**Hand-over: ROV brush for wellhead bores**

The customer is a small subsea service contractor. Mud and cuttings left in a wellhead bore spoil the next seal. They want a brush tool that a work-class ROV can carry down and run. They expect to take 20 a year.

**What it fits**
- Wellhead: 13-5/8 in 3000 psi clamp hub, 467 mm outside, bore 346 mm. Nothing is wider within 100 mm below its face.
- Torque tool: ISO 13628-8 class 1. Receptacle bore 154 mm, 140 to 146 mm deep; two opposite reaction slots 38 mm wide, down to 82.5 mm; entry keyways 181 mm across. Drive square 17.5 mm, 41 mm long, its top 100 mm below the face. It runs at up to 120 rpm.
- Manipulator: jaw 60 mm wide, needing 50 mm of finger room behind whatever it grips.

**What it must do**
- Wipe the bore right round, from 130 to 310 mm below the face, finding its own centre and depth.
- Let no metal touch the bore; the seal faces must not be scored.
- Take 45 N m at the drive and 500 N across its leading end as it finds the bore.
- Offer two opposite handles, each good for 2 kN straight out and 180 N across. The arm is stiff, so the handles must yield and then return by themselves. Both together carry the tool under water; a crane lifts it on deck.

**Limits**
- 45 kg in air; stowed in a basket 850 x 600 x 700 mm.
- Seawater and silt, then a deck at up to 55 °C.
- About ten minutes' brushing per wellhead, 20 wellheads to a brush. The crew has hand tools only and wants a worn brush changed in 15 minutes.
- Works cost: 6,000 euros at most.

**Design reasoning**

**What the numbers ask for**

Two loads govern. The drive brings 45 N m, and 500 N pushes sideways on the nose, far below any bearing. The handles add 2 kN along and 180 N across. Brushing itself is light: I estimate 0.33 N at each soaked bristle tip, so 200 tips at a 173 mm radius need 200 x 0.33 x 0.173 = 11 N m. That estimate needs a wet test.

**Centring from outside the bore**

Fins inside the bore would centre the tool closely, but they would rub on the faces we must protect. I centre on the outside of the wellhead instead. A cup 500 mm across with an 8 mm skirt has a 484 mm bore, which leaves 8.5 mm all round the 467 mm hub. A plastic pad under its top plate lands on the hub's face and sets the depth.

The brush must forgive that offset. At the lowest bristles, bearing play adds about 0.5 mm, the joint in the shaft 0.2 mm and the bristles' own slack 0.35 mm, which makes 9.6 mm in all. Tips 10 mm beyond the bore wall would keep only 0.4 mm of overlap on the slack side, and 0.07 degrees of tilt would use that up. So the tips lie on 386 mm, 20 mm beyond the wall, and 10.4 mm remains. Rolling, welding and the pad may take 2 mm of it, which is measured on each cup. The other 8.4 mm, 334 mm below the face, allows 1.4 degrees of tilt. Twice the overlap bends a bristle about 1.4 times as far, which raises my estimate at its tip from 0.23 to 0.33 N. Landed, the bristles stand 106 to 334 mm below the face. Their rings are 12 mm apart, so the turning tool must also be moved up and down by at least that much to wipe between them.

**A still cup and a turning brush**

The simplest tool would weld the shaft to the cup and turn everything. The handles would then sweep a 730 mm circle through the manipulator's jaws. So the cup stands still and only the brush turns, driven 1:1 through the square. The hub's two slots return the reaction to the torque tool: 45 N m across a mean wall diameter of 164.5 mm is 274 N at each slot.

Sealed ball bearings would need seals against silt and deep water. Two flanged phosphor bronze bushes cost less, and the sea flushes them through four flutes each. Their centres are 73.7 mm apart. The nose push acts 327 mm below the lower one, which therefore carries 500 x (327 + 73.7) / 73.7 = 2.7 kN, or 2.7 MPa on its 40 x 25 mm projected area. With a flute under the load it is 3.2 MPa; plain phosphor bronze takes about 10 at low speed. At a friction coefficient of 0.15 both bushes then drag with 15 N m. With brushing that makes 26 N m, under three fifths of what the drive gives.

**A shaft that cannot drop into the well**

The spindle hangs on a 54 mm collar above the upper bush. A second 54 mm collar, below the lower bush, takes upward thrust. Neither passes a 40 mm bush, so the shaft must be in two pieces. A thread between them could gall or unscrew. I use a plain pilot and a 10 mm cross pin, whose ends the upper core covers. At 45 N m the pin sees 1.4 kN on each of its two shear planes, or 18 MPa.

The 17.5 mm square is the weak link on purpose. Its shear stress is 45,000 / (0.208 x 17.5³) = 40 MPa, equivalent to 70 MPa in tension. With 316 yielding at about 205 MPa, it gives at around 130 N m. It lies above the hanging collar, so a twisted square drops nothing.

The side push makes 157 N m at the joint between spindle and mandrel, about 49 MPa in the 31.94 mm pilot. At the pin's cross hole it makes 141 N m; if the pilot took that alone, its net section would see 94 MPa, still under half of yield. It reaches the hub floor as 202 N m, which is why that floor is 12 mm thick at its middle.

**Bristles without glue or moulds**

Wire would score the bore. A moulded brush needs a tool that 20 a year cannot repay, and the cost aim rules it out. I use 2.5 mm nylon filament in drilled PVC cores: ten rows of twenty, at 12 mm pitch. Each inner end is melted into a head, which lies in a groove of the core's bore with the mandrel behind it.

One 240 mm core would be awkward to groove inside, so there are two of 120 mm, each worked from both ends. A key drives each, and they are cemented end to end on a keyed bar. They stay bare, as a steel sleeve round them, 86 mm across, could touch the bore before the 66 mm nose does. Over 35 K, 240 mm of PVC grows about 0.6 mm; the end play is 0.8 mm.

**Plastic where the tool can touch**

On a badly aimed entry the shaft can touch the bore, and the cup can come down on the hub's face. Bare steel would mark both. PVC rings, 68 mm across, are glued round the end collar and the bearing tube. A PVC ring covers the skirt's rim, and a 12 mm PVC pad the underside of the plate. Both are milled from sheet, and four M6 screws hold each. The pad's screw heads lie 2 mm below its face. At those screws the PVC outgrows the steel by 0.4 mm over 35 K, and their holes leave it 0.5 mm.

**Handles that bend**

A rigid handle lets the arm wrench the tool. A sprung hinge adds pivots that silt can jam. A short wire rope bends every way and springs back. With 12 mm 7x7 rope, 49 wires of 1.33 mm give a bending stiffness of 1.47 N m² if they slide freely. Over 51 mm free, with the load 17 mm beyond, 180 N bends it about 15 degrees. A 10 mm rope has about half the stiffness and would bend some 30 degrees.

The design weight is 38 kg. Under water steel loses about 13%, so each handle carries 38 x 9.81 x 0.87 / 2 = 162 N. In air it would be 186 N, too much, so on deck the handles must not carry it. A sling under the hub's lip, which stands out only 7.5 mm, could slip off and drop the tool. So the crane lifts it by two eyes welded on the top plate. With sling legs of 400 mm, 35 degrees from upright, each eye takes 186 / cos 35° = 228 N.

The rope is swaged into a stud, which a cross screw holds in a boss on the skirt. The bosses sit 12 mm above the skirt's middle: in water the tool's weight acts about 1 mm above that middle, and handles level with it would let the tool tip over. At the outer end a ferrule is swaged on, the wire ends are fused to it, and a 14 mm crossbar is welded on. The bar stands 61 mm clear of the boss.

**Plain stock, cut and welded**

The cost aim also settles the cup. Turning it from a forging would waste most of the metal. The plate and floor blanks and the lifting eyes are laser-cut. The skirt is a rolled strip with a welded seam; its eight 68 mm ports are milled afterwards, because the strip would kink at them in the rolls. Hub, bearing tube, shaft pieces and fittings are turned from 316 bar, and welded parts are passivated. Rope, pins, keys and screws are bought. There is no motor, cable or hose on the tool.

**Building it and changing a brush**

The bearing tube is welded to the hub floor before its bush seats are bored in one pass, so that weld cannot misalign them. The skirt is welded to the top plate, and then the floor, the hub, the bosses and the lifting eyes are welded on. Pad and rim guard are screwed on, and three guard rings are glued to the bearing tube. The bushes go in, the spindle drops through from above, and the mandrel is pinned on from below. The finished cartridge slides up over the keys, and end collar and nose close it. The handles go in last.

To change a brush, the crew drives out one nose pin. Nose, end collar and cartridge then slide off. A spare cartridge is to travel on a dummy tube, as it has no mandrel to hold its bristle heads in place; that tube isn't in the model yet.

**Check against the brief**

- Bore wiped right round, 130 to 310 mm down: met on paper up to 1.4 degrees of tilt, by the sum above, and still to be tested. Landed, the pad lies flat on the hub. Raised to wipe between the rings, the tool can tilt, so the ROV must hold it within those 1.4 degrees; beyond them the lowest bristles miss the wall on the slack side. Whether the arm can hold it so is to be tried first; if not, the rows of bristles must be staggered along the cores, to wipe the whole wall while landed.
- Own centre and depth: met once the cup is over the hub, by the 8.5 mm all round and the pad. Getting it there isn't shown, as the rim guard's lead-in is only 1 mm. If the arm cannot aim that closely, the rim guard needs a funnel.
- No metal on the bore: met by the form, as only nylon and PVC can reach it, even on a badly aimed entry. The bare PVC cores and the guard rings are to be tested at 500 N. Rim and plate meet the hub's face with PVC too, but grit can lodge in it, so the seal groove there must be inspected in trials. The pad lifts the brush 12 mm, which leaves 24 mm to spare at the bottom.
- 45 N m and 500 N: met by the sums above for the square, the shaft joint and the bushes. The PVC keyways meet it too: one key alone would press its own with under 15 MPa, against a yield of about 50. The welded floor and plate are to be tested.
- Handles, 2 kN along: to be tested; each handle is proof-loaded to 4 kN on the bench, before it is fitted. The skirt strips below the ports are estimated at under 0.6 of yield at 2 kN, so the cup itself does not get the double load.
- Handles, 180 N across: about 15 degrees by calculation; the spring-back is to be tested.
- Carrying by both handles under water: the load is met at rest, 162 N each; that leaves only a tenth for jerks, so the ROV must move gently. Staying upright is to be tested: in water, where the plastic weighs little, the tool's weight is estimated to act only about 10 mm below them.
- Crane lift on deck: met by the two welded eyes, at 228 N each on sling legs of 400 mm or more, which puts under 2 MPa in each 40 x 10 mm foot, against a yield of 205. They stand well above the centre of mass, so the tool hangs upright. Each tool is to be load-tested by its eyes at twice its weight.
- Jaw: met, with a 76 mm bar for the 60 mm jaw and 61 mm of finger room where it needs 50. The bar is thinner than the common 19 mm T-bar, so try it in the customer's jaw.
- Mass: 38 kg estimated, of 45 allowed, met. Size: 730 x 521 x 590 mm, in a basket of 850 x 600 x 700 mm, met.
- Torque tool and wellhead fit: drawn to the sizes given; check them against the standards before cutting metal. Over the slots the hub's lip is only a strip 3 to 4.5 mm wide, so check that the latches reach under it.
- Deck heat: met for the cores, with 0.6 mm of growth in 0.8 mm of play. Seawater and silt: to be tested. Bronze is less noble than the stainless around it, so inspect the bushes.
- Running at 120 rpm, brush life and the 15-minute change: to be tested.
- 6,000 euros: not costed, which must be done for 20 a year before release. Stock material, welding, flushed bushes and the lack of moulds serve it.

One point stays open. The landed plate nearly closes the bore, so most loosened mud leaves only when the tool lifts. What settles back could spoil the next seal; if trials leave mud behind, the top plate needs flushing holes inside the pad. One trade-off remains: the cup suits this one size of wellhead.

No tool is released before its eyes are load-tested.

design.py (build123d, millimetres) builds the pieces and their assembly, and ends with product, the parts list, where each made piece names the folder of its shop programs. Its other words: bodies: what moves as one, the first standing still; joins: how the copies of a body hold; joints: a tree, each at 0 in the pose drawn; order: each copy with the way it comes from, and how far; show: about six seconds of the product at work; stands: false if it is held, hung or bolted down; mounted: what a wall, door or bench holds; set: formed after fitting; flexes: a piece that bends as the hinge; part_of: the larger machine; yearly: how many are made in a year; spec: the ratings, loads, sizes and flows of such a product; tools: tool points with their payload; tolerances: datums, sizes and fits that matter, by piece.

FILE: design.py
"""ROV wellhead bore brush: a landing cup with two flexible T-handles, and a bristle shaft that the ROV's torque tool turns."""

import math

from build123d import *


# Ratings
TORQUE = 45  # N m at the drive square, set on the class 1 torque tool (67 at most); brushing takes about 11
HANDLE_PULL = 2000  # N, along each rope; each handle is proof-loaded to twice this
HANDLE_LIFT = 180  # N, across each rope, within its flex; half the tool's weight is 160
NOSE_PUSH = 500  # N, across the nose as it finds the bore
EYE_LIFT = 373  # N, up at each lifting eye: twice its share of the tool's weight

EDGE = 0.5  # broken edge
LEAD = 1  # lead-in
DRILL_POINT = 118

# Cup; heights are measured from the tip of the nose. It passes over a 13-5/8 in 3000 psi clamp hub (API 16A, 467 across),
# which centres the brush within 8.5 of its 20 mm overlap, and the pad under its plate lands on that hub's face.
CUP_D = 500
RIM_Z = 362
SKIRT_H = 87
SKIRT_T = 8  # this keeps the lands under the ports below 0.6 of yield at the handles' pull
PLATE_T = 6
PLATE_OVERHANG = 1
PORT_D = 68
PORTS = 8
PLATE_HOLE_D = 220
PLATE_Z = RIM_Z + SKIRT_H

# Hub: a rotary receptacle to ISO 13628-8 / API 17H class 1. The torque tool's two lugs pass through keyways in the lip
# into the slots, which take the reaction, and its latches open under the lip.
HUB_Z = PLATE_Z
HUB_D = 175
HUB_H = 141  # also the receptacle's depth, which ISO 13628-8 gives as 140 to 146
LIP_D = 190
LIP_H = 16
NOTCH_W = 14  # an index mark, square to the handles
NOTCH_DEPTH = LIP_H + 0.5
HUB_TURN = -35  # where the slots stand
NOTCH_ANGLE = -90 - HUB_TURN  # from the first slot
BUCKET_D = 154  # ISO 13628-8 bore
BUCKET_LEAD = 2
SLOT_W = 38  # ISO 13628-8 reaction slot
SLOT_DEPTH = 82.5  # ISO 13628-8, from the face
SLOT_START = LIP_H + 1
SLOT_CORNER = 7
LUG_SPAN = 181  # ISO 13628-8, across the keyways
LUG_WAY_DEPTH = SLOT_START + SLOT_CORNER + 1
LUG_WAY_CORNER = 4

# Hub floor: a shallow dish let into the top plate; it seats the hub and carries the bearing
FLOOR_T = 12  # at its middle, where it takes the shaft's tilting moment
FLOOR_Z = HUB_Z - FLOOR_T
FLOOR_H = FLOOR_T + PLATE_T
FLOOR_D = 230
FLOOR_RIM_T = 2
FLOOR_FLAT_D = 80
FLOOR_HOLE_D = 56
SPIGOT_D = PLATE_HOLE_D - 0.6
HUB_SEAT_D = HUB_D + 0.3
DRAIN_D = 20  # lets the silt out of the receptacle
DRAIN_R = 60

# Brush cartridge: two cores, cemented end to end. Each bristle is pushed through its core, and its inner end is melted into a head
# that lies in a groove of the core's bore, with the mandrel behind it.
BRUSH_Z = 100
BRUSH_TURN = 51
ROWS = 10
RINGS = 20
RING_PITCH = 12
FIRST_RING = 3  # above the cartridge's lower end
BRUSH_D = 386  # still reaches the wall with the cup off centre and tilted by 1.4 degrees
BRISTLE_D = 2.5
CORE_D = 68
CORES = 2  # each is short enough to be bored and grooved from its ends
CORE_RINGS = RINGS // CORES
CORE_L = CORE_RINGS * RING_PITCH
CORE_PLAY = 0.8  # lets the PVC grow on a hot deck
CORE_BORE = 50
ROOT_D = 2.6  # leaves the nylon room to swell
HEAD_D = 4
HEAD_H = 1.8
GROOVE_D = 54
GROOVE_W = 5
ROOT_R = GROOVE_D / 2 - 0.1
BRISTLE_L = BRUSH_D / 2 - ROOT_R

# Parallel keys DIN 6885 A 8 x 7 x 80, one to a core, narrow enough to lie between two rows of heads
KEY_W = 8
KEY_H = 7
KEY_L = 80
KEY_CHAMFER = 0.3
KEY_SEAT_W = KEY_W - 0.03  # DIN 6885 tight seat, the middle of P9
KEY_SEAT_DEPTH = 4
KEY_ANGLE = 90  # from the first row of bristles
KEYWAY_W = KEY_W + 0.2
KEYWAY_R = CORE_BORE / 2 + 3.3

# Bearing: the shaft above the brush is a fixed tube with a grooved bush in each end, which the sea flushes
SHAFT_D = 60
BUSH_BORE = 40
BUSH_SEAT_D = 46
BUSH_D = BUSH_SEAT_D + 0.08  # press fit; the thrust collars also trap the flanges
BUSH_L = 25
FLANGE_D = 54  # also of the thrust collars on spindle and mandrel
FLANGE_T = 3
FLUTES = 4  # along the bore and across the thrust face
FLUTE_W = 8
FLUTE_DEPTH = 1.2
FLUTE_R = BUSH_BORE / 2 + FLUTE_DEPTH - FLUTE_W / 2
TUBE_SPIGOT_D = FLOOR_HOLE_D - 0.3
TUBE_SPIGOT_L = 5  # leaves the spindle's collar flush with the floor
SHROUD_D = FLANGE_D + 1  # the tube's end covers the lower thrust face against thrown scale
END_PLAY = 0.3  # of the spindle
SHOULDER_Z = BRUSH_Z + CORES * CORE_L + CORE_PLAY  # stops the cartridge
TUBE_Z = SHOULDER_Z + 1.2
SPLIT_Z = SHOULDER_Z + 5.2  # top of the mandrel's thrust collar
LOWER_BUSH_Z = SPLIT_Z + END_PLAY
UPPER_BUSH_Z = FLOOR_Z + TUBE_SPIGOT_L + FLANGE_T
TUBE_L = FLOOR_Z + TUBE_SPIGOT_L - TUBE_Z
SHROUD_L = LOWER_BUSH_Z + FLANGE_T - TUBE_Z

# Shaft: the spindle drops in from above and hangs on its own collar; the mandrel is pinned to it for good.
# An overload twists the square, above that collar, long before it can shear the pin, so nothing drops into the well.
JOURNAL_D = BUSH_BORE - 0.2  # runs with 0.12 once pressing has closed the bushes
THRUST_T = 4
SQUARE = 17.5  # ISO 13628-8 class 1 drive square
SQUARE_L = 41  # ISO 13628-8
SQUARE_CORNER_D = 23.5
SQUARE_LEAD = 2
PILOT_BORE = 32
PILOT_D = PILOT_BORE - 0.06
PILOT_L = 62
PILOT_DEPTH = PILOT_L + 2
PIN_D = 10  # ISO 8742 centre-grooved drive pin; the upper core covers its ends
PIN_DRILL_D = PIN_D - 0.4  # then reamed through mandrel and spindle together, seated on their shoulder and marked as a pair
PIN_L = 45
PIN_Z = SPLIT_Z - 33  # between two rings of heads
ARBOR_D = CORE_BORE - 0.5
STUB_BORE = 30
STUB_D = STUB_BORE - 0.1
STUB_Z = 48

# Nose and end collar: one pin holds both, and with it driven out the cartridge slides off
NOSE_D = 64
NOSE_L = 67
NOSE_RIM_D = 66
NOSE_FLARE_L = 7
NOSE_BORE = 44
NOSE_SEAT_D = NOSE_BORE - 0.3
NOSE_SEAT_L = 42  # backs the nylon against a push from the side
NOSE_BORE_DEPTH = NOSE_SEAT_L + 1
END_COLLAR_L = BRUSH_Z - NOSE_L
STUB_DEPTH = BRUSH_Z - STUB_Z + 1

# Slotted spring pin ISO 8752 6 x 60
NOSE_PIN_D = 6
NOSE_PIN_L = 60
NOSE_PIN_WALL = 1.2
NOSE_PIN_CHAMFER = 1.3
NOSE_PIN_SLOT = 0.8
NOSE_PIN_Z = STUB_Z + 1.5 * NOSE_PIN_D

# Handles: an opposed pair above the centre of mass. They steer the tool, and both together can carry it under water;
# on deck a crane lifts it by the eyes on the top plate.
HANDLE_Z = RIM_Z + SKIRT_H / 2 + 12  # as high as the bosses' welds allow
HANDLE_FLEX = 15
BOSS_D = 52
BOSS_L = 40
BOSS_CHAMFER = 4
SADDLE = 2  # the boss's root reaches this far round the skirt
BARREL_BORE = 20
BARREL_D = BARREL_BORE - 0.2  # as swaged
STUD_L = 36
STUD_GRIP = 24  # under a 4.7 wall it holds 15 kN
STUD_SCREW = STUD_L - 6.5  # from the mouth
BOSS_SCREW_Z = BOSS_L - STUD_SCREW
ROPE_D = 12  # 7x7, stiff enough that half the tool's weight bends it 13 degrees, and it springs back
ROPE_FREE = 51
ROPE_LAY = 78  # left hand
STRANDS = 6  # round a seventh
STRAND_D = 4.1
ROPE_END_D = 10.4  # what the swage compacts the strands to
SOCKET_D = ROPE_D + 0.5  # of stud and ferrule before they are swaged: a swage terminal's usual bore, as rope comes over its size
FERRULE_D = 14  # as swaged, which can't take the rope
FERRULE_L = 13
BUTTON = 0.8  # the ferrule's countersink, in which the wires' ends are fused to it; this weld, not the swage, carries the pull
BAR_D = 14
BAR_L = 76
BAR_HOLE_D = FERRULE_D + 0.5
BAR_HOLE_DEPTH = 3  # only locates the ferrule for welding, and leaves the bar its strength
FERRULE_Z = BOSS_L + ROPE_FREE  # out from the skirt
BAR_Z = FERRULE_Z + FERRULE_L - BAR_HOLE_DEPTH + BAR_D / 2

# Cap screws ISO 4762 M6 x 30, with thread locker: each crosses a stud's tail into the boss's far wall, and keeps the crossbar level
SCREW_M = 6
SCREW_L = 30
SCREW_HEAD_D = 10
SCREW_KEY = 5
SCREW_KEY_DEPTH = 3.3
SCREW_CLEAR_D = 6.6
SCREW_SINK_D = 11
SCREW_SINK_DEPTH = 10
SCREW_HOLE_DEPTH = SCREW_SINK_DEPTH + SCREW_L + 1

# Plastic guards: they keep steel off the bore and off the wellhead's face. Cap screws ISO 4762 M6 x 10, with thread locker,
# hold pad and rim guard, in holes that let the PVC grow on a hot deck.
GUARD_SCREW_L = 10
GUARD_SEAT = 4  # PVC under each head
GUARD_HOLE_D = SCREW_M + 1
GUARD_ANGLES = (45, 135, 225, 315)  # on lands between the ports, clear of handles and eyes
PAD_T = 12  # keeps the heads 2 off the wellhead's face
PAD_D = 472  # clears the weld between skirt and plate
PAD_BORE = 340
PAD_SCREW_R = 200
RIM_GUARD_BORE = CUP_D + 1
RIM_GUARD_D = RIM_GUARD_BORE + 2 * (GUARD_SEAT + SCREW_M)
RIM_GUARD_LIP_D = CUP_D - 2 * SKIRT_T + 1
RIM_GUARD_T = 8  # below the rim
RIM_GUARD_H = 14  # above it
RIM_SCREW_Z = 7  # above the rim
SHAFT_GUARD_BORE = SHAFT_D + 0.4
SHAFT_GUARD_L = 30
SHAFT_GUARDS = [*[TUBE_Z + k * SHAFT_GUARD_L for k in range(3)], NOSE_L + (END_COLLAR_L - SHAFT_GUARD_L) / 2]  # three on the tube, one on the end collar

# Lifting eyes, for 1 t shackles; each lies in the plane of its sling leg
LIFT_W = 40
LIFT_H = 22  # of the hole
LIFT_T = 10
LIFT_HOLE_D = 14
LIFT_R = 230  # the foot reaches over the skirt
LIFT_ANGLES = (90, 270)  # square to the handles

UP = (Align.CENTER, Align.CENTER, Align.MIN)
DOWN = (Align.CENTER, Align.CENTER, Align.MAX)


def band(d, z0, z1, bore=0):
    """Half the section of a round length between two heights, to be revolved about Z."""
    with BuildSketch(Plane.XZ, mode=Mode.PRIVATE) as half:
        with Locations((bore / 2, z0)):
            Rectangle((d - bore) / 2, z1 - z0, align=Align.MIN)
    return half.sketch


def drilled(d, mouth, bottom):
    """Half the section of a drilled hole with its point, to be revolved about Z."""
    tip = bottom + math.copysign(d / 2 / math.tan(math.radians(DRILL_POINT / 2)), bottom - mouth)
    with BuildSketch(Plane.XZ, mode=Mode.PRIVATE) as half:
        Polygon((0, mouth), (d / 2, mouth), (d / 2, bottom), (0, tip), align=None)
    return half.sketch


def rims(part, *places):
    """The round edges at each (diameter, height)."""
    circles = part.edges().filter_by(GeomType.CIRCLE)
    return [e for e in circles for d, z in places if abs(2 * e.radius - d) < 1e-3 and abs(e.arc_center.Z - z) < 1e-3]


def ring_z(ring):
    """Height of a ring of bristles in the cartridge."""
    return FIRST_RING + ring * RING_PITCH


def radial(angle, r, z):
    """A plane r out from the axis that faces outward, with its Y up."""
    return Plane(Rot(0, 0, angle) * Pos(r, 0, z) * Plane.YZ.location)


def make_top_plate():
    with BuildPart() as plate:
        with BuildSketch():
            Circle(CUP_D / 2 + PLATE_OVERHANG)
            Circle(PLATE_HOLE_D / 2, mode=Mode.SUBTRACT)
            with PolarLocations(PAD_SCREW_R, len(GUARD_ANGLES), GUARD_ANGLES[0]):
                Circle(SCREW_M / 2, mode=Mode.SUBTRACT)
        extrude(amount=PLATE_T)
    return plate.part


def make_skirt():
    with BuildPart() as skirt:
        revolve(band(CUP_D, 0, SKIRT_H, CUP_D - 2 * SKIRT_T))
        with BuildSketch(*[radial((k + 0.5) * 360 / PORTS, CUP_D / 2, SKIRT_H / 2) for k in range(PORTS)]):
            Circle(PORT_D / 2)
        extrude(amount=-2 * SKIRT_T, mode=Mode.SUBTRACT)
        with BuildSketch(*[radial(angle, CUP_D / 2, RIM_SCREW_Z) for angle in GUARD_ANGLES]):
            Circle(SCREW_M / 2)
        extrude(amount=-2 * SKIRT_T, mode=Mode.SUBTRACT)
    return skirt.part


def make_hub():
    """Origin on the face that sits on the floor; the slots lie along X."""
    with BuildPart() as hub:
        revolve(band(HUB_D, 0, HUB_H, BUCKET_D))
        revolve(band(LIP_D, HUB_H - LIP_H, HUB_H, BUCKET_D))
        chamfer(rims(hub, (BUCKET_D, HUB_H)), BUCKET_LEAD)
        chamfer(rims(hub, (HUB_D, 0)), LEAD)
        chamfer(rims(hub, (LIP_D, HUB_H), (LIP_D, HUB_H - LIP_H)), EDGE)
        with BuildSketch(Plane.XY.offset(HUB_H)):
            RectangleRounded(LUG_SPAN, SLOT_W, LUG_WAY_CORNER)
        extrude(amount=-LUG_WAY_DEPTH, mode=Mode.SUBTRACT)
        with BuildSketch(radial(0, 0, HUB_H - SLOT_START)):
            RectangleRounded(SLOT_W, SLOT_DEPTH - SLOT_START, SLOT_CORNER, align=(Align.CENTER, Align.MAX))
        extrude(amount=LIP_D / 2, both=True, mode=Mode.SUBTRACT)
        with BuildSketch(radial(NOTCH_ANGLE, 0, HUB_H)):
            Rectangle(NOTCH_W, NOTCH_DEPTH, align=(Align.CENTER, Align.MAX))
        extrude(amount=LIP_D / 2, mode=Mode.SUBTRACT)
    return hub.part


def make_hub_floor():
    with BuildPart() as floor:
        Cone(FLOOR_FLAT_D / 2, FLOOR_D / 2, FLOOR_T - FLOOR_RIM_T, align=UP)
        revolve(band(FLOOR_D, FLOOR_T - FLOOR_RIM_T, FLOOR_T))
        revolve(band(SPIGOT_D, FLOOR_T, FLOOR_H, HUB_SEAT_D))
        revolve(band(FLOOR_HOLE_D, 0, FLOOR_T), mode=Mode.SUBTRACT)
        chamfer(rims(floor, (SPIGOT_D, FLOOR_H), (HUB_SEAT_D, FLOOR_H), (FLOOR_HOLE_D, FLOOR_T), (FLOOR_HOLE_D, 0)), EDGE)
        with Locations((0, -DRAIN_R, FLOOR_T)):
            Hole(DRAIN_D / 2, FLOOR_T)
    return floor.part


def make_bearing_tube():
    with BuildPart() as tube:
        revolve(band(SHAFT_D, 0, TUBE_L - TUBE_SPIGOT_L, BUSH_SEAT_D))
        revolve(band(TUBE_SPIGOT_D, TUBE_L - TUBE_SPIGOT_L, TUBE_L, BUSH_SEAT_D))
        revolve(band(SHROUD_D, 0, SHROUD_L), mode=Mode.SUBTRACT)
        chamfer(rims(tube, (BUSH_SEAT_D, SHROUD_L), (BUSH_SEAT_D, TUBE_L)), LEAD)
        chamfer(rims(tube, (SHAFT_D, 0), (SHROUD_D, 0), (TUBE_SPIGOT_D, TUBE_L)), EDGE)
    return tube.part


def make_bush():
    """Origin on the thrust face."""
    with BuildPart() as bush:
        revolve(band(FLANGE_D, 0, FLANGE_T, BUSH_BORE))
        revolve(band(BUSH_D, FLANGE_T, BUSH_L, BUSH_BORE))
        chamfer(rims(bush, (BUSH_D, BUSH_L), (BUSH_BORE, 0)), LEAD)
        chamfer(rims(bush, (BUSH_BORE, BUSH_L), (FLANGE_D, 0)), EDGE)
        with PolarLocations(FLUTE_R, FLUTES):
            Cylinder(FLUTE_W / 2, BUSH_L, align=UP, mode=Mode.SUBTRACT)
            Box(FLANGE_D / 2, FLUTE_W, FLUTE_DEPTH, align=(Align.MIN, Align.CENTER, Align.MIN), mode=Mode.SUBTRACT)
    return bush.part


# The spindle's steps, from the shoulder that meets the mandrel
SPINDLE_THRUST = UPPER_BUSH_Z - SPLIT_Z
SPINDLE_SQUARE = SPINDLE_THRUST + THRUST_T
SPINDLE_TOP = SPINDLE_SQUARE + SQUARE_L
SPINDLE_PIN = PIN_Z - SPLIT_Z


def make_spindle():
    with BuildPart() as spindle:
        revolve(band(PILOT_D, -PILOT_L, 0))
        revolve(band(JOURNAL_D, 0, SPINDLE_THRUST))
        revolve(band(FLANGE_D, SPINDLE_THRUST, SPINDLE_SQUARE))
        revolve(band(SQUARE_CORNER_D, SPINDLE_SQUARE, SPINDLE_TOP))
        chamfer(rims(spindle, (SQUARE_CORNER_D, SPINDLE_TOP)), SQUARE_LEAD)
        chamfer(rims(spindle, (PILOT_D, -PILOT_L)), LEAD)
        chamfer(rims(spindle, (JOURNAL_D, 0), (FLANGE_D, SPINDLE_THRUST), (FLANGE_D, SPINDLE_SQUARE)), EDGE)
        with BuildSketch(Plane.XY.offset(SPINDLE_SQUARE)):
            Circle(FLANGE_D / 2)
            Rectangle(SQUARE, SQUARE, mode=Mode.SUBTRACT)
        extrude(amount=SQUARE_L, mode=Mode.SUBTRACT)
        with BuildSketch(radial(0, 0, SPINDLE_PIN)):
            Circle(PIN_D / 2)
        extrude(amount=PILOT_BORE / 2, both=True, mode=Mode.SUBTRACT)
    return spindle.part


def make_drive_pin():
    """The three grooves in its middle third are left off"""
    with BuildPart() as pin:
        Cylinder(PIN_D / 2, PIN_L, align=UP)
        chamfer(pin.edges().filter_by(GeomType.CIRCLE), PIN_D / 10)
    return pin.part


# The mandrel's steps, from the shoulder that the end collar seats on
MANDREL_END = STUB_Z - BRUSH_Z
MANDREL_SHOULDER = SHOULDER_Z - BRUSH_Z
MANDREL_TOP = SPLIT_Z - BRUSH_Z
MANDREL_PIN = PIN_Z - BRUSH_Z
MANDREL_NOSE_PIN = NOSE_PIN_Z - BRUSH_Z
KEY_SEATS = [radial(KEY_ANGLE, ARBOR_D / 2 - KEY_SEAT_DEPTH, (core + 0.5) * CORE_L) for core in range(CORES)]


def make_mandrel():
    with BuildPart() as mandrel:
        revolve(band(STUB_D, MANDREL_END, 0))
        revolve(band(ARBOR_D, 0, MANDREL_SHOULDER))
        revolve(band(FLANGE_D, MANDREL_SHOULDER, MANDREL_TOP))
        revolve(band(PILOT_BORE, MANDREL_TOP - PILOT_DEPTH, MANDREL_TOP), mode=Mode.SUBTRACT)
        chamfer(rims(mandrel, (STUB_D, MANDREL_END), (ARBOR_D, 0), (PILOT_BORE, MANDREL_TOP)), LEAD)
        chamfer(rims(mandrel, (FLANGE_D, MANDREL_TOP)), EDGE)
        with BuildSketch(*KEY_SEATS):
            SlotOverall(KEY_L, KEY_SEAT_W, rotation=90)
        extrude(amount=KEY_H, mode=Mode.SUBTRACT)
        with BuildSketch(radial(0, 0, MANDREL_PIN)):
            Circle(PIN_D / 2)
        extrude(amount=CORE_BORE / 2, both=True, mode=Mode.SUBTRACT)
        with BuildSketch(radial(90, 0, MANDREL_NOSE_PIN)):
            Circle(NOSE_PIN_D / 2)
        extrude(amount=STUB_BORE / 2, both=True, mode=Mode.SUBTRACT)
    return mandrel.part


def make_key():
    """Lies along Y on the floor of its seat."""
    with BuildPart() as key:
        with BuildSketch():
            SlotOverall(KEY_L, KEY_W, rotation=90)
        extrude(amount=KEY_H)
        chamfer(key.edges().filter_by(Plane.XY), KEY_CHAMFER)
    return key.part


def make_core():
    with BuildPart() as core:
        revolve(band(CORE_D, 0, CORE_L, CORE_BORE))
        revolve(band(GROOVE_D, 0, FIRST_RING + GROOVE_W / 2), mode=Mode.SUBTRACT)  # the lowest groove is open to the end
        for ring in range(1, CORE_RINGS):
            revolve(band(GROOVE_D, ring_z(ring) - GROOVE_W / 2, ring_z(ring) + GROOVE_W / 2), mode=Mode.SUBTRACT)
        chamfer(rims(core, (CORE_BORE, CORE_L)), EDGE)
        with Locations(radial(KEY_ANGLE, 0, CORE_L / 2)):
            Box(KEYWAY_W, CORE_L, KEYWAY_R, align=UP, mode=Mode.SUBTRACT)
        with Locations(*[radial(row * 360 / ROWS, CORE_BORE / 2, ring_z(ring)) for row in range(ROWS) for ring in range(CORE_RINGS)]):
            Cylinder(ROOT_D / 2, CORE_D / 2, align=UP, mode=Mode.SUBTRACT)
    return core.part


def make_shaft_guard():
    with BuildPart() as guard:
        revolve(band(CORE_D, 0, SHAFT_GUARD_L, SHAFT_GUARD_BORE))
    return guard.part


def make_bristle():
    """Origin under its head."""
    with BuildPart() as bristle:
        Cylinder(BRISTLE_D / 2, BRISTLE_L, align=UP)
        Cylinder(HEAD_D / 2, HEAD_H, align=DOWN)
    return bristle.part


def make_end_collar():
    """Origin on the face that the nose seats on."""
    with BuildPart() as collar:
        revolve(band(SHAFT_D, 0, END_COLLAR_L))
        revolve(band(NOSE_SEAT_D, -NOSE_SEAT_L, 0))
        revolve(band(STUB_BORE, END_COLLAR_L - STUB_DEPTH, END_COLLAR_L), mode=Mode.SUBTRACT)
        chamfer(rims(collar, (NOSE_SEAT_D, -NOSE_SEAT_L), (STUB_BORE, END_COLLAR_L)), LEAD)
        chamfer(rims(collar, (SHAFT_D, 0), (SHAFT_D, END_COLLAR_L)), EDGE)
        with BuildSketch(radial(90, 0, NOSE_PIN_Z - NOSE_L)):
            Circle(NOSE_PIN_D / 2)
        extrude(amount=NOSE_BORE / 2, both=True, mode=Mode.SUBTRACT)
    return collar.part


def make_nose():
    r = NOSE_D / 2
    with BuildPart() as nose:
        with BuildSketch(Plane.XZ):
            with BuildLine():
                RadiusArc((0, 0), (r, r), -r)
                Polyline((r, r), (r, NOSE_L - NOSE_FLARE_L), (NOSE_RIM_D / 2, NOSE_L), (0, NOSE_L), (0, 0))
            make_face()
        revolve()
        revolve(band(NOSE_BORE, NOSE_L - NOSE_BORE_DEPTH, NOSE_L), mode=Mode.SUBTRACT)
        chamfer(rims(nose, (NOSE_BORE, NOSE_L)), LEAD)
        with BuildSketch(radial(90, 0, NOSE_PIN_Z)):
            Circle(NOSE_PIN_D / 2)
        extrude(amount=NOSE_RIM_D / 2, both=True, mode=Mode.SUBTRACT)
    return nose.part


def make_nose_pin():
    """Its slot faces -Y."""
    with BuildPart() as pin:
        Cylinder(NOSE_PIN_D / 2, NOSE_PIN_L, align=UP)
        chamfer(pin.edges().filter_by(GeomType.CIRCLE), NOSE_PIN_CHAMFER, NOSE_PIN_WALL / 2)
        Cylinder(NOSE_PIN_D / 2 - NOSE_PIN_WALL, NOSE_PIN_L, align=UP, mode=Mode.SUBTRACT)
        Box(NOSE_PIN_SLOT, NOSE_PIN_D, NOSE_PIN_L, align=(Align.CENTER, Align.MAX, Align.MIN), mode=Mode.SUBTRACT)
    return pin.part


def make_boss():
    """Z points out from the skirt's face, Y up."""
    with BuildPart() as screw_hole:
        revolve(band(SCREW_SINK_D, -SCREW_SINK_DEPTH, 0))
        revolve(drilled(SCREW_CLEAR_D, 0, -SCREW_HOLE_DEPTH))
    with BuildPart() as boss:
        revolve(band(BOSS_D, -SADDLE, BOSS_L))
        revolve(band(BARREL_BORE, BOSS_L - STUD_L, BOSS_L), mode=Mode.SUBTRACT)
        chamfer(rims(boss, (BOSS_D, BOSS_L)), BOSS_CHAMFER)
        chamfer(rims(boss, (BARREL_BORE, BOSS_L)), EDGE)
        with BuildSketch(Plane.XZ):
            with Locations((0, -CUP_D / 2)):
                Circle(CUP_D / 2)
        extrude(amount=BOSS_D, both=True, mode=Mode.SUBTRACT)
        with Locations(radial(90, BOSS_D / 2, BOSS_SCREW_Z)):
            add(screw_hole.part, mode=Mode.SUBTRACT)
    return boss.part


def outside_d(swaged_d, socket):
    """Outside diameter of a rope fitting with that socket: swaging keeps the area of its wall."""
    return round(math.sqrt(swaged_d**2 - ROPE_END_D**2 + socket**2), 2)


def make_rope_stud(socket=ROPE_END_D):
    """As swaged, or its blank with SOCKET_D; origin at its mouth."""
    with BuildPart() as stud:
        revolve(band(outside_d(BARREL_D, socket), -STUD_GRIP, 0, socket))
        revolve(band(BARREL_D, -STUD_L, -STUD_GRIP))
        chamfer(rims(stud, (BARREL_D, -STUD_L), (socket, 0)), LEAD)
        with BuildSketch(radial(90, 0, -STUD_SCREW)):
            Circle(SCREW_M / 2)
        extrude(amount=BARREL_BORE / 2, both=True, mode=Mode.SUBTRACT)
    return stud.part


def make_rope():
    """As fitted; origin where it leaves the stud."""
    lay_r = (ROPE_D - STRAND_D) / 2
    with BuildSketch() as section:  # seven strands of seven 1.33 mm wires, as one solid
        Circle(lay_r)
        with PolarLocations(lay_r, STRANDS):
            Circle(STRAND_D / 2)
    with BuildPart() as rope:
        add(Solid.extrude_linear_with_rotation(section.face(), (0, 0, 0), (0, 0, ROPE_FREE), -360 * ROPE_FREE / ROPE_LAY))
        revolve(band(ROPE_END_D, -STUD_GRIP, 0))
        revolve(band(ROPE_END_D, ROPE_FREE, ROPE_FREE + FERRULE_L))
        with Locations((0, 0, ROPE_FREE + FERRULE_L)):
            Cone(ROPE_END_D / 2, ROPE_END_D / 2 + BUTTON, BUTTON, align=DOWN)
    return rope.part


def make_ferrule(socket=ROPE_END_D):
    """As swaged, or its blank with SOCKET_D; origin at its mouth."""
    with BuildPart() as ferrule:
        revolve(band(outside_d(FERRULE_D, socket), 0, FERRULE_L, socket))
        chamfer(rims(ferrule, (socket, 0)), EDGE)
        chamfer(rims(ferrule, (socket, FERRULE_L)), BUTTON)
    return ferrule.part


def make_crossbar():
    """Lies along Z about its middle, with the ferrule's socket toward +Y."""
    with BuildPart() as bar:
        Cylinder(BAR_D / 2, BAR_L)
        chamfer(bar.edges().filter_by(GeomType.CIRCLE), EDGE)
        with Locations(radial(90, BAR_D / 2, 0)):
            Hole(BAR_HOLE_D / 2, BAR_HOLE_DEPTH)
    return bar.part


def make_handle_screw(length=SCREW_L):
    """Or a guard's screw, with GUARD_SCREW_L; origin under its head."""
    with BuildPart() as screw:
        revolve(band(SCREW_M, -length, 0))
        revolve(band(SCREW_HEAD_D, 0, SCREW_M))
        chamfer(rims(screw, (SCREW_M, -length), (SCREW_HEAD_D, SCREW_M)), SCREW_M / 10)
        with BuildSketch(Plane.XY.offset(SCREW_M)):
            RegularPolygon(SCREW_KEY / 2, 6, major_radius=False)
        extrude(amount=-SCREW_KEY_DEPTH, mode=Mode.SUBTRACT)
    return screw.part


def make_pad():
    """Origin on the face that lands on the wellhead."""
    with BuildPart() as pad:
        revolve(band(PAD_D, 0, PAD_T, PAD_BORE))
        chamfer(rims(pad, (PAD_D, 0), (PAD_BORE, 0)), LEAD)
        with PolarLocations(PAD_SCREW_R, len(GUARD_ANGLES), GUARD_ANGLES[0]):
            Cylinder(GUARD_HOLE_D / 2, PAD_T, align=UP, mode=Mode.SUBTRACT)
            Cylinder(SCREW_SINK_D / 2, PAD_T - GUARD_SEAT, align=UP, mode=Mode.SUBTRACT)
    return pad.part


def make_rim_guard():
    """Origin on the face that the skirt's rim sits on."""
    with BuildPart() as guard:
        revolve(band(RIM_GUARD_D, -RIM_GUARD_T, RIM_GUARD_H, RIM_GUARD_LIP_D))
        revolve(band(RIM_GUARD_BORE, 0, RIM_GUARD_H), mode=Mode.SUBTRACT)
        chamfer(rims(guard, (RIM_GUARD_D, -RIM_GUARD_T), (RIM_GUARD_LIP_D, -RIM_GUARD_T)), LEAD)
        for d, depth in ((SCREW_SINK_D, SCREW_M), (GUARD_HOLE_D, 2 * (GUARD_SEAT + SCREW_M))):
            with BuildSketch(*[radial(angle, RIM_GUARD_D / 2, RIM_SCREW_Z) for angle in GUARD_ANGLES]):
                Circle(d / 2)
            extrude(amount=-depth, mode=Mode.SUBTRACT)
    return guard.part


def make_lifting_eye():
    """Stands on its foot, in the plane of X and Z."""
    with BuildPart() as eye:
        with BuildSketch(Plane.XZ):
            Rectangle(LIFT_W, LIFT_H, align=(Align.CENTER, Align.MIN))
            with Locations((0, LIFT_H)):
                Circle(LIFT_W / 2)
                Circle(LIFT_HOLE_D / 2, mode=Mode.SUBTRACT)
        extrude(amount=LIFT_T / 2, both=True)
    return eye.part


if __name__ == "__main__":
    bush, key, core, bristle, handle_screw = make_bush(), make_key(), make_core(), make_bristle(), make_handle_screw()
    boss, rope_stud, rope, ferrule, crossbar = make_boss(), make_rope_stud(), make_rope(), make_ferrule(), make_crossbar()
    shaft = Rot(0, 0, BRUSH_TURN)
    handles = [Location(radial(angle, CUP_D / 2, HANDLE_Z)) for angle in (0, 180)]
    roots = [shaft * Location(radial(row * 360 / ROWS, ROOT_R, BRUSH_Z + ring_z(ring))) for row in range(ROWS) for ring in range(RINGS)]
    lifting_eye, shaft_guard, guard_screw = make_lifting_eye(), make_shaft_guard(), make_handle_screw(GUARD_SCREW_L)
    guard_seats = [  # four in the pad, then four in the rim guard
        *[Rot(0, 0, angle) * Pos(PAD_SCREW_R, 0, PLATE_Z - GUARD_SEAT) * Rot(180, 0, 0) for angle in GUARD_ANGLES],
        *[Location(radial(angle, RIM_GUARD_D / 2 - SCREW_M, RIM_Z + RIM_SCREW_Z)) for angle in GUARD_ANGLES],
    ]
    assembly = Compound(children=[
        Location((0, 0, PLATE_Z)) * make_top_plate(),  # Top plate-1
        Location((0, 0, RIM_Z)) * make_skirt(),  # Skirt-1
        Location((0, 0, HUB_Z), (0, 0, HUB_TURN)) * make_hub(),  # Hub-1
        Location((0, 0, FLOOR_Z), (0, 0, HUB_TURN)) * make_hub_floor(),  # Hub floor-1
        Location((0, 0, TUBE_Z)) * make_bearing_tube(),  # Bearing tube-1
        Location((0, 0, LOWER_BUSH_Z)) * bush,  # Bush-1
        Location((0, 0, UPPER_BUSH_Z), (180, 0, 0)) * bush,  # Bush-2
        shaft * Location((0, 0, SPLIT_Z)) * make_spindle(),  # Spindle-1
        shaft * Location((0, 0, BRUSH_Z)) * make_mandrel(),  # Mandrel-1
        shaft * Location(radial(0, -PIN_L / 2, PIN_Z)) * make_drive_pin(),  # Drive pin-1
        *[shaft * Location((0, 0, BRUSH_Z)) * Location(seat) * key for seat in KEY_SEATS],  # Key
        *[shaft * Location((0, 0, BRUSH_Z + k * CORE_L)) * core for k in range(CORES)],  # Core
        *[root * bristle for root in roots],  # Bristle
        shaft * Location((0, 0, NOSE_L)) * make_end_collar(),  # End collar-1
        shaft * make_nose(),  # Nose-1
        shaft * Location(radial(90, -NOSE_PIN_L / 2, NOSE_PIN_Z)) * make_nose_pin(),  # Nose pin-1
        *[handle * boss for handle in handles],  # Boss
        *[handle * Location((0, 0, BOSS_L)) * rope_stud for handle in handles],  # Rope stud
        *[handle * Location((0, 0, BOSS_L)) * rope for handle in handles],  # Rope
        *[handle * Location((0, 0, FERRULE_Z)) * ferrule for handle in handles],  # Ferrule
        *[handle * Location((0, 0, BAR_Z)) * Rot(0, 0, 90) * Rot(-90, 0, 0) * crossbar for handle in handles],  # Crossbar
        *[handle * Location(radial(90, BOSS_D / 2 - SCREW_SINK_DEPTH, BOSS_SCREW_Z)) * handle_screw for handle in handles],  # Handle screw
        *[Rot(0, 0, angle) * Pos(LIFT_R, 0, PLATE_Z + PLATE_T) * lifting_eye for angle in LIFT_ANGLES],  # Lifting eye
        Location((0, 0, PLATE_Z - PAD_T)) * make_pad(),  # Pad-1
        Location((0, 0, RIM_Z)) * make_rim_guard(),  # Rim guard-1
        *[Location((0, 0, z)) * shaft_guard for z in SHAFT_GUARDS],  # Shaft guard
        *[seat * guard_screw for seat in guard_seats],  # Guard screw
    ])

STAINLESS = "stainless steel 316"
BRISTLES = [[f"Bristle-{row * RINGS + ring + 1}" for ring in range(RINGS)] for row in range(ROWS)]
SIDES = [(1, "right", 1), (2, "left", -1)]  # copy, name, way along X
FLEX_R = CUP_D / 2 + BOSS_L + 0.15 * ROPE_FREE  # a cantilever swings about this point


def outward(angle):
    """The way out from the shaft at an angle that is measured from the first row of bristles."""
    return [math.cos(math.radians(BRUSH_TURN + angle)), math.sin(math.radians(BRUSH_TURN + angle)), 0]


product = {
    "name": "ROV wellhead bore brush",
    "yearly": 20,
    "part_of": "work-class ROV with manipulator and torque tool",
    "stands": False,
    "mounted": ["Hub-1"],  # it hangs on the torque tool, which latches under the lip, or lies on the wellhead; nothing bolts it down
    "pieces": {
        "Top plate": {"folder": "top_plate", "material": STAINLESS, "finish": "stainless steel"},
        "Skirt": {"folder": "skirt", "material": STAINLESS, "finish": "stainless steel"},
        "Hub": {"folder": "hub", "material": STAINLESS, "finish": "stainless steel"},
        "Hub floor": {"folder": "hub_floor", "material": STAINLESS, "finish": "stainless steel"},
        "Bearing tube": {"folder": "bearing_tube", "material": STAINLESS, "finish": "stainless steel"},
        "Bush": {"folder": "bush", "material": "phosphor bronze", "finish": "bronze"},
        "Spindle": {"folder": "spindle", "material": STAINLESS, "finish": "stainless steel"},
        "Mandrel": {"folder": "mandrel", "material": STAINLESS, "finish": "stainless steel"},
        "Core": {"folder": "core", "material": "PVC", "finish": "#c4cad0 plastic"},
        "Shaft guard": {"folder": "shaft_guard", "material": "PVC", "finish": "#101e30 plastic"},
        "Pad": {"folder": "pad", "material": "PVC", "finish": "#101e30 plastic"},
        "Rim guard": {"folder": "rim_guard", "material": "PVC", "finish": "#101e30 plastic"},
        "Lifting eye": {"folder": "lifting_eye", "material": STAINLESS, "finish": "stainless steel"},
        "Bristle": {"folder": "bristle", "material": "PA6", "finish": "#2c2c2e plastic", "set": True},
        "End collar": {"folder": "end_collar", "material": STAINLESS, "finish": "stainless steel"},
        "Nose": {"folder": "nose", "material": "PA6", "finish": "#948660 plastic"},
        "Boss": {"folder": "boss", "material": STAINLESS, "finish": "stainless steel"},
        "Rope stud": {"folder": "rope_stud", "material": STAINLESS, "finish": "stainless steel", "set": True},
        "Ferrule": {"folder": "ferrule", "material": STAINLESS, "finish": "stainless steel", "set": True},
        "Crossbar": {"folder": "crossbar", "material": STAINLESS, "finish": "stainless steel"},
        "Rope": {"bought": "wire rope 12 mm 7x7, left-hand lay, stainless 316, grade 1570, at most 4% oversize, cut length",
                 "material": STAINLESS, "finish": "stainless steel", "grams": 49},  # its wires are hard drawn
        "Drive pin": {"bought": "grooved pin ISO 8742 10 x 45, stainless A4", "material": STAINLESS, "finish": "stainless steel", "grams": 28},
        "Key": {"bought": "parallel key DIN6885 A 8 x 7 x 80, stainless A4", "material": STAINLESS, "finish": "stainless steel", "grams": 35},
        "Nose pin": {"bought": "slotted spring pin ISO 8752 6 x 60, stainless A4", "material": STAINLESS, "finish": "stainless steel", "grams": 8},
        "Handle screw": {"bought": "ISO4762 M6x30", "material": STAINLESS, "finish": "stainless steel"},
        "Guard screw": {"bought": "ISO4762 M6x10", "material": STAINLESS, "finish": "stainless steel"},
    },
    "bodies": {
        "cup": ["Top plate-1", "Skirt-1", "Hub-1", "Hub floor-1", "Bearing tube-1", "Bush-1", "Bush-2",
                *[f"{piece}-{n}" for piece in ("Boss", "Rope stud", "Handle screw", "Lifting eye") for n in (1, 2)],
                "Pad-1", "Rim guard-1", "Shaft guard-1", "Shaft guard-2", "Shaft guard-3", *[f"Guard screw-{n}" for n in range(1, 9)]],
        "brush": ["Spindle-1", "Mandrel-1", "Drive pin-1", "Key-1", "Key-2", "Core-1", "Core-2", "End collar-1", "Shaft guard-4", "Nose-1", "Nose pin-1",
                  *[bristle for row in BRISTLES for bristle in row]],
        **{f"{side} handle": [f"Rope-{n}", f"Ferrule-{n}", f"Crossbar-{n}"] for n, side, way in SIDES},
    },
    "joins": [
        ["Skirt-1", "Top plate-1", "weld"],  # from inside the cup; all welds are TIG, their beads left off
        ["Bearing tube-1", "Hub floor-1", "weld"],  # from below only; the bush seats are bored after this weld
        ["Hub floor-1", "Top plate-1", "weld"],
        ["Hub-1", "Hub floor-1", "weld"],
        ["Bush-1", "Bearing tube-1", "press"],
        ["Bush-2", "Bearing tube-1", "press"],
        ["Drive pin-1", "Spindle-1", "press"],
        *[[f"Key-{n}", "Mandrel-1", "press"] for n in (1, 2)],  # in P9 seats
        ["Nose pin-1", "Mandrel-1", "press"],
        ["Core-1", "Core-2", "glue"],  # PVC cement, with both on a keyed bar
        *[[f"Shaft guard-{n}", "Bearing tube-1", "glue"] for n in (1, 2, 3)],  # epoxy
        ["Shaft guard-4", "End collar-1", "glue"],  # epoxy; nose and core also trap it
        *[[f"Lifting eye-{n}", "Top plate-1", "weld"] for n in (1, 2)],
        *[[bristle, f"Core-{ring // CORE_RINGS + 1}", "stake"] for row in BRISTLES for ring, bristle in enumerate(row)],  # with a heated bar in the bore
        *[[f"Boss-{n}", "Skirt-1", "weld"] for n in (1, 2)],
        *[[f"Rope stud-{n}", f"Rope-{n}", "crimp"] for n in (1, 2)],  # swaged
        *[[f"Ferrule-{n}", f"Rope-{n}", "crimp"] for n in (1, 2)],
        *[[f"Ferrule-{n}", f"Rope-{n}", "weld"] for n in (1, 2)],  # a plug weld; a copper chill on the mouth keeps the free wires hard, here and at the crossbar
        *[[f"Ferrule-{n}", f"Crossbar-{n}", "weld"] for n in (1, 2)],
    ],
    "tolerances": {"together": [["Mandrel", "Spindle"]]},  # the drive pin's hole
    # The tool has no motor, cable or board: the ROV's torque tool turns the square, 1:1.
    # The feed, 437 along the shaft, is the manipulator moving the whole tool, and has no joint here
    # Each rope bends every way and all along its length
    "joints": [
        {"name": "spin", "type": "hinge", "on": "cup", "moves": "brush", "at": [0, 0, (LOWER_BUSH_Z + UPPER_BUSH_Z) / 2], "axis": [0, 0, -1]},
        *[{"name": f"{side} flex", "type": "hinge", "on": "cup", "moves": f"{side} handle", "at": [way * FLEX_R, 0, HANDLE_Z],
           "axis": [0, -way, 0], "range": [-HANDLE_FLEX, HANDLE_FLEX], "flexes": f"Rope-{n}"} for n, side, way in SIDES],
    ],
    "tools": [{"on": "Nose-1", "at": [0, 0, 0], "payload_kg": 0}],
    "order": [
        {"put": ["Top plate-1"]},
        {"put": ["Skirt-1"], "from": [0, 0, -1], "travel": 20},
        {"group": "bearing", "steps": [
            {"put": ["Hub floor-1"]},
            {"put": ["Bearing tube-1"], "from": [0, 0, -1], "travel": 20},
        ]},
        {"put": ["@bearing"], "from": [0, 0, -1], "travel": 100},
        {"put": ["Hub-1"], "from": [0, 0, 1], "travel": 20},
        *[{"put": [f"Boss-{n}"], "from": [way, 0, 0], "travel": 20} for n, side, way in SIDES],
        {"put": ["Lifting eye-1", "Lifting eye-2"], "from": [0, 0, 1], "travel": 20},
        {"put": ["Pad-1"], "from": [0, 0, -1], "travel": 110},
        {"put": [f"Guard screw-{n}" for n in (1, 2, 3, 4)], "from": [0, 0, -1], "travel": 30},
        {"put": ["Rim guard-1"], "from": [0, 0, -1], "travel": 40},
        *[{"put": [f"Guard screw-{n}"], "from": outward(angle - BRUSH_TURN), "travel": 30} for n, angle in enumerate(GUARD_ANGLES, 5)],
        *[{"put": [f"Shaft guard-{n}"], "from": [0, 0, -1], "travel": 110} for n in (3, 2, 1)],  # the uppermost first
        {"put": ["Bush-1"], "from": [0, 0, -1], "travel": 40},
        {"put": ["Bush-2"], "from": [0, 0, 1], "travel": 180},
        {"put": ["Spindle-1"], "from": [0, 0, 1], "travel": 320},
        {"group": "mandrel", "steps": [
            {"put": ["Mandrel-1"]},
            {"put": ["Key-1", "Key-2"], "from": outward(KEY_ANGLE), "travel": 15},
        ]},
        {"put": ["@mandrel"], "from": [0, 0, -1], "travel": 80},
        {"put": ["Drive pin-1"], "from": outward(0), "travel": 60},
        {"group": "cartridge", "steps": [
            {"put": ["Core-1"]},
            {"put": ["Core-2"], "from": [0, 0, 1], "travel": 20},
            *[{"put": BRISTLES[row], "from": outward(row * 360 / ROWS), "travel": 30} for row in range(ROWS)],
        ]},
        {"put": ["@cartridge"], "from": [0, 0, -1], "travel": 300},
        {"group": "collar", "steps": [
            {"put": ["End collar-1"]},
            {"put": ["Shaft guard-4"], "from": [0, 0, 1], "travel": 40},
        ]},
        {"put": ["@collar"], "from": [0, 0, -1], "travel": 60},
        {"put": ["Nose-1"], "from": [0, 0, -1], "travel": 30},
        {"put": ["Nose pin-1"], "from": outward(90), "travel": 70},
        *[step for n, side, way in SIDES for step in (
            {"group": f"{side} handle", "steps": [
                {"put": [f"Rope-{n}"]},
                {"put": [f"Ferrule-{n}"], "from": [way, 0, 0], "travel": 25},
                {"put": [f"Crossbar-{n}"], "from": [way, 0, 0], "travel": 15},
                {"put": [f"Rope stud-{n}"], "from": [-way, 0, 0], "travel": 30},
            ]},
            {"put": [f"@{side} handle"], "from": [way, 0, 0], "travel": 45},
            {"put": [f"Handle screw-{n}"], "from": [0, 0, 1], "travel": 50},
        )],
    ],
    "show": [
        {"move": {"right flex": HANDLE_FLEX, "left flex": HANDLE_FLEX}, "seconds": 0.8},  # lifted by both handles
        {"move": {"right flex": -HANDLE_FLEX, "left flex": -HANDLE_FLEX}, "seconds": 0.8},  # pushed home
        {"move": {"right flex": 0, "left flex": 0}, "seconds": 0.5},
        {"move": {"spin": 1440}, "seconds": 4, "steady": True},  # brushing
    ],
    "spec": {
        "size": [CUP_D + 2 * BAR_Z + BAR_D, RIM_GUARD_D, HUB_Z + HUB_H],
        "grams": 38000,
        "loads": [
            *[{"on": f"Core-{k + 1}", "newtons": round(1000 * TORQUE / CORES / (CORE_D / 2)), "way": outward(90),
               "at": [*[CORE_D / 2 * v for v in outward(0)[:2]], BRUSH_Z + (k + 0.5) * CORE_L]} for k in range(CORES)],
            {"on": "Nose-1", "newtons": NOSE_PUSH, "way": [1, 0, 0], "at": [-NOSE_D / 2, 0, NOSE_D / 2]},
            *[{"on": f"Lifting eye-{n}", "newtons": EYE_LIFT, "way": [0, 0, 1]} for n in (1, 2)],
            *[{"on": f"Crossbar-{n}", "newtons": HANDLE_LIFT, "way": [0, 0, 1]} for n, side, way in SIDES],
            *[{"on": f"Crossbar-{n}", "newtons": HANDLE_PULL, "way": [way, 0, 0]} for n, side, way in SIDES],
        ],
    },
}
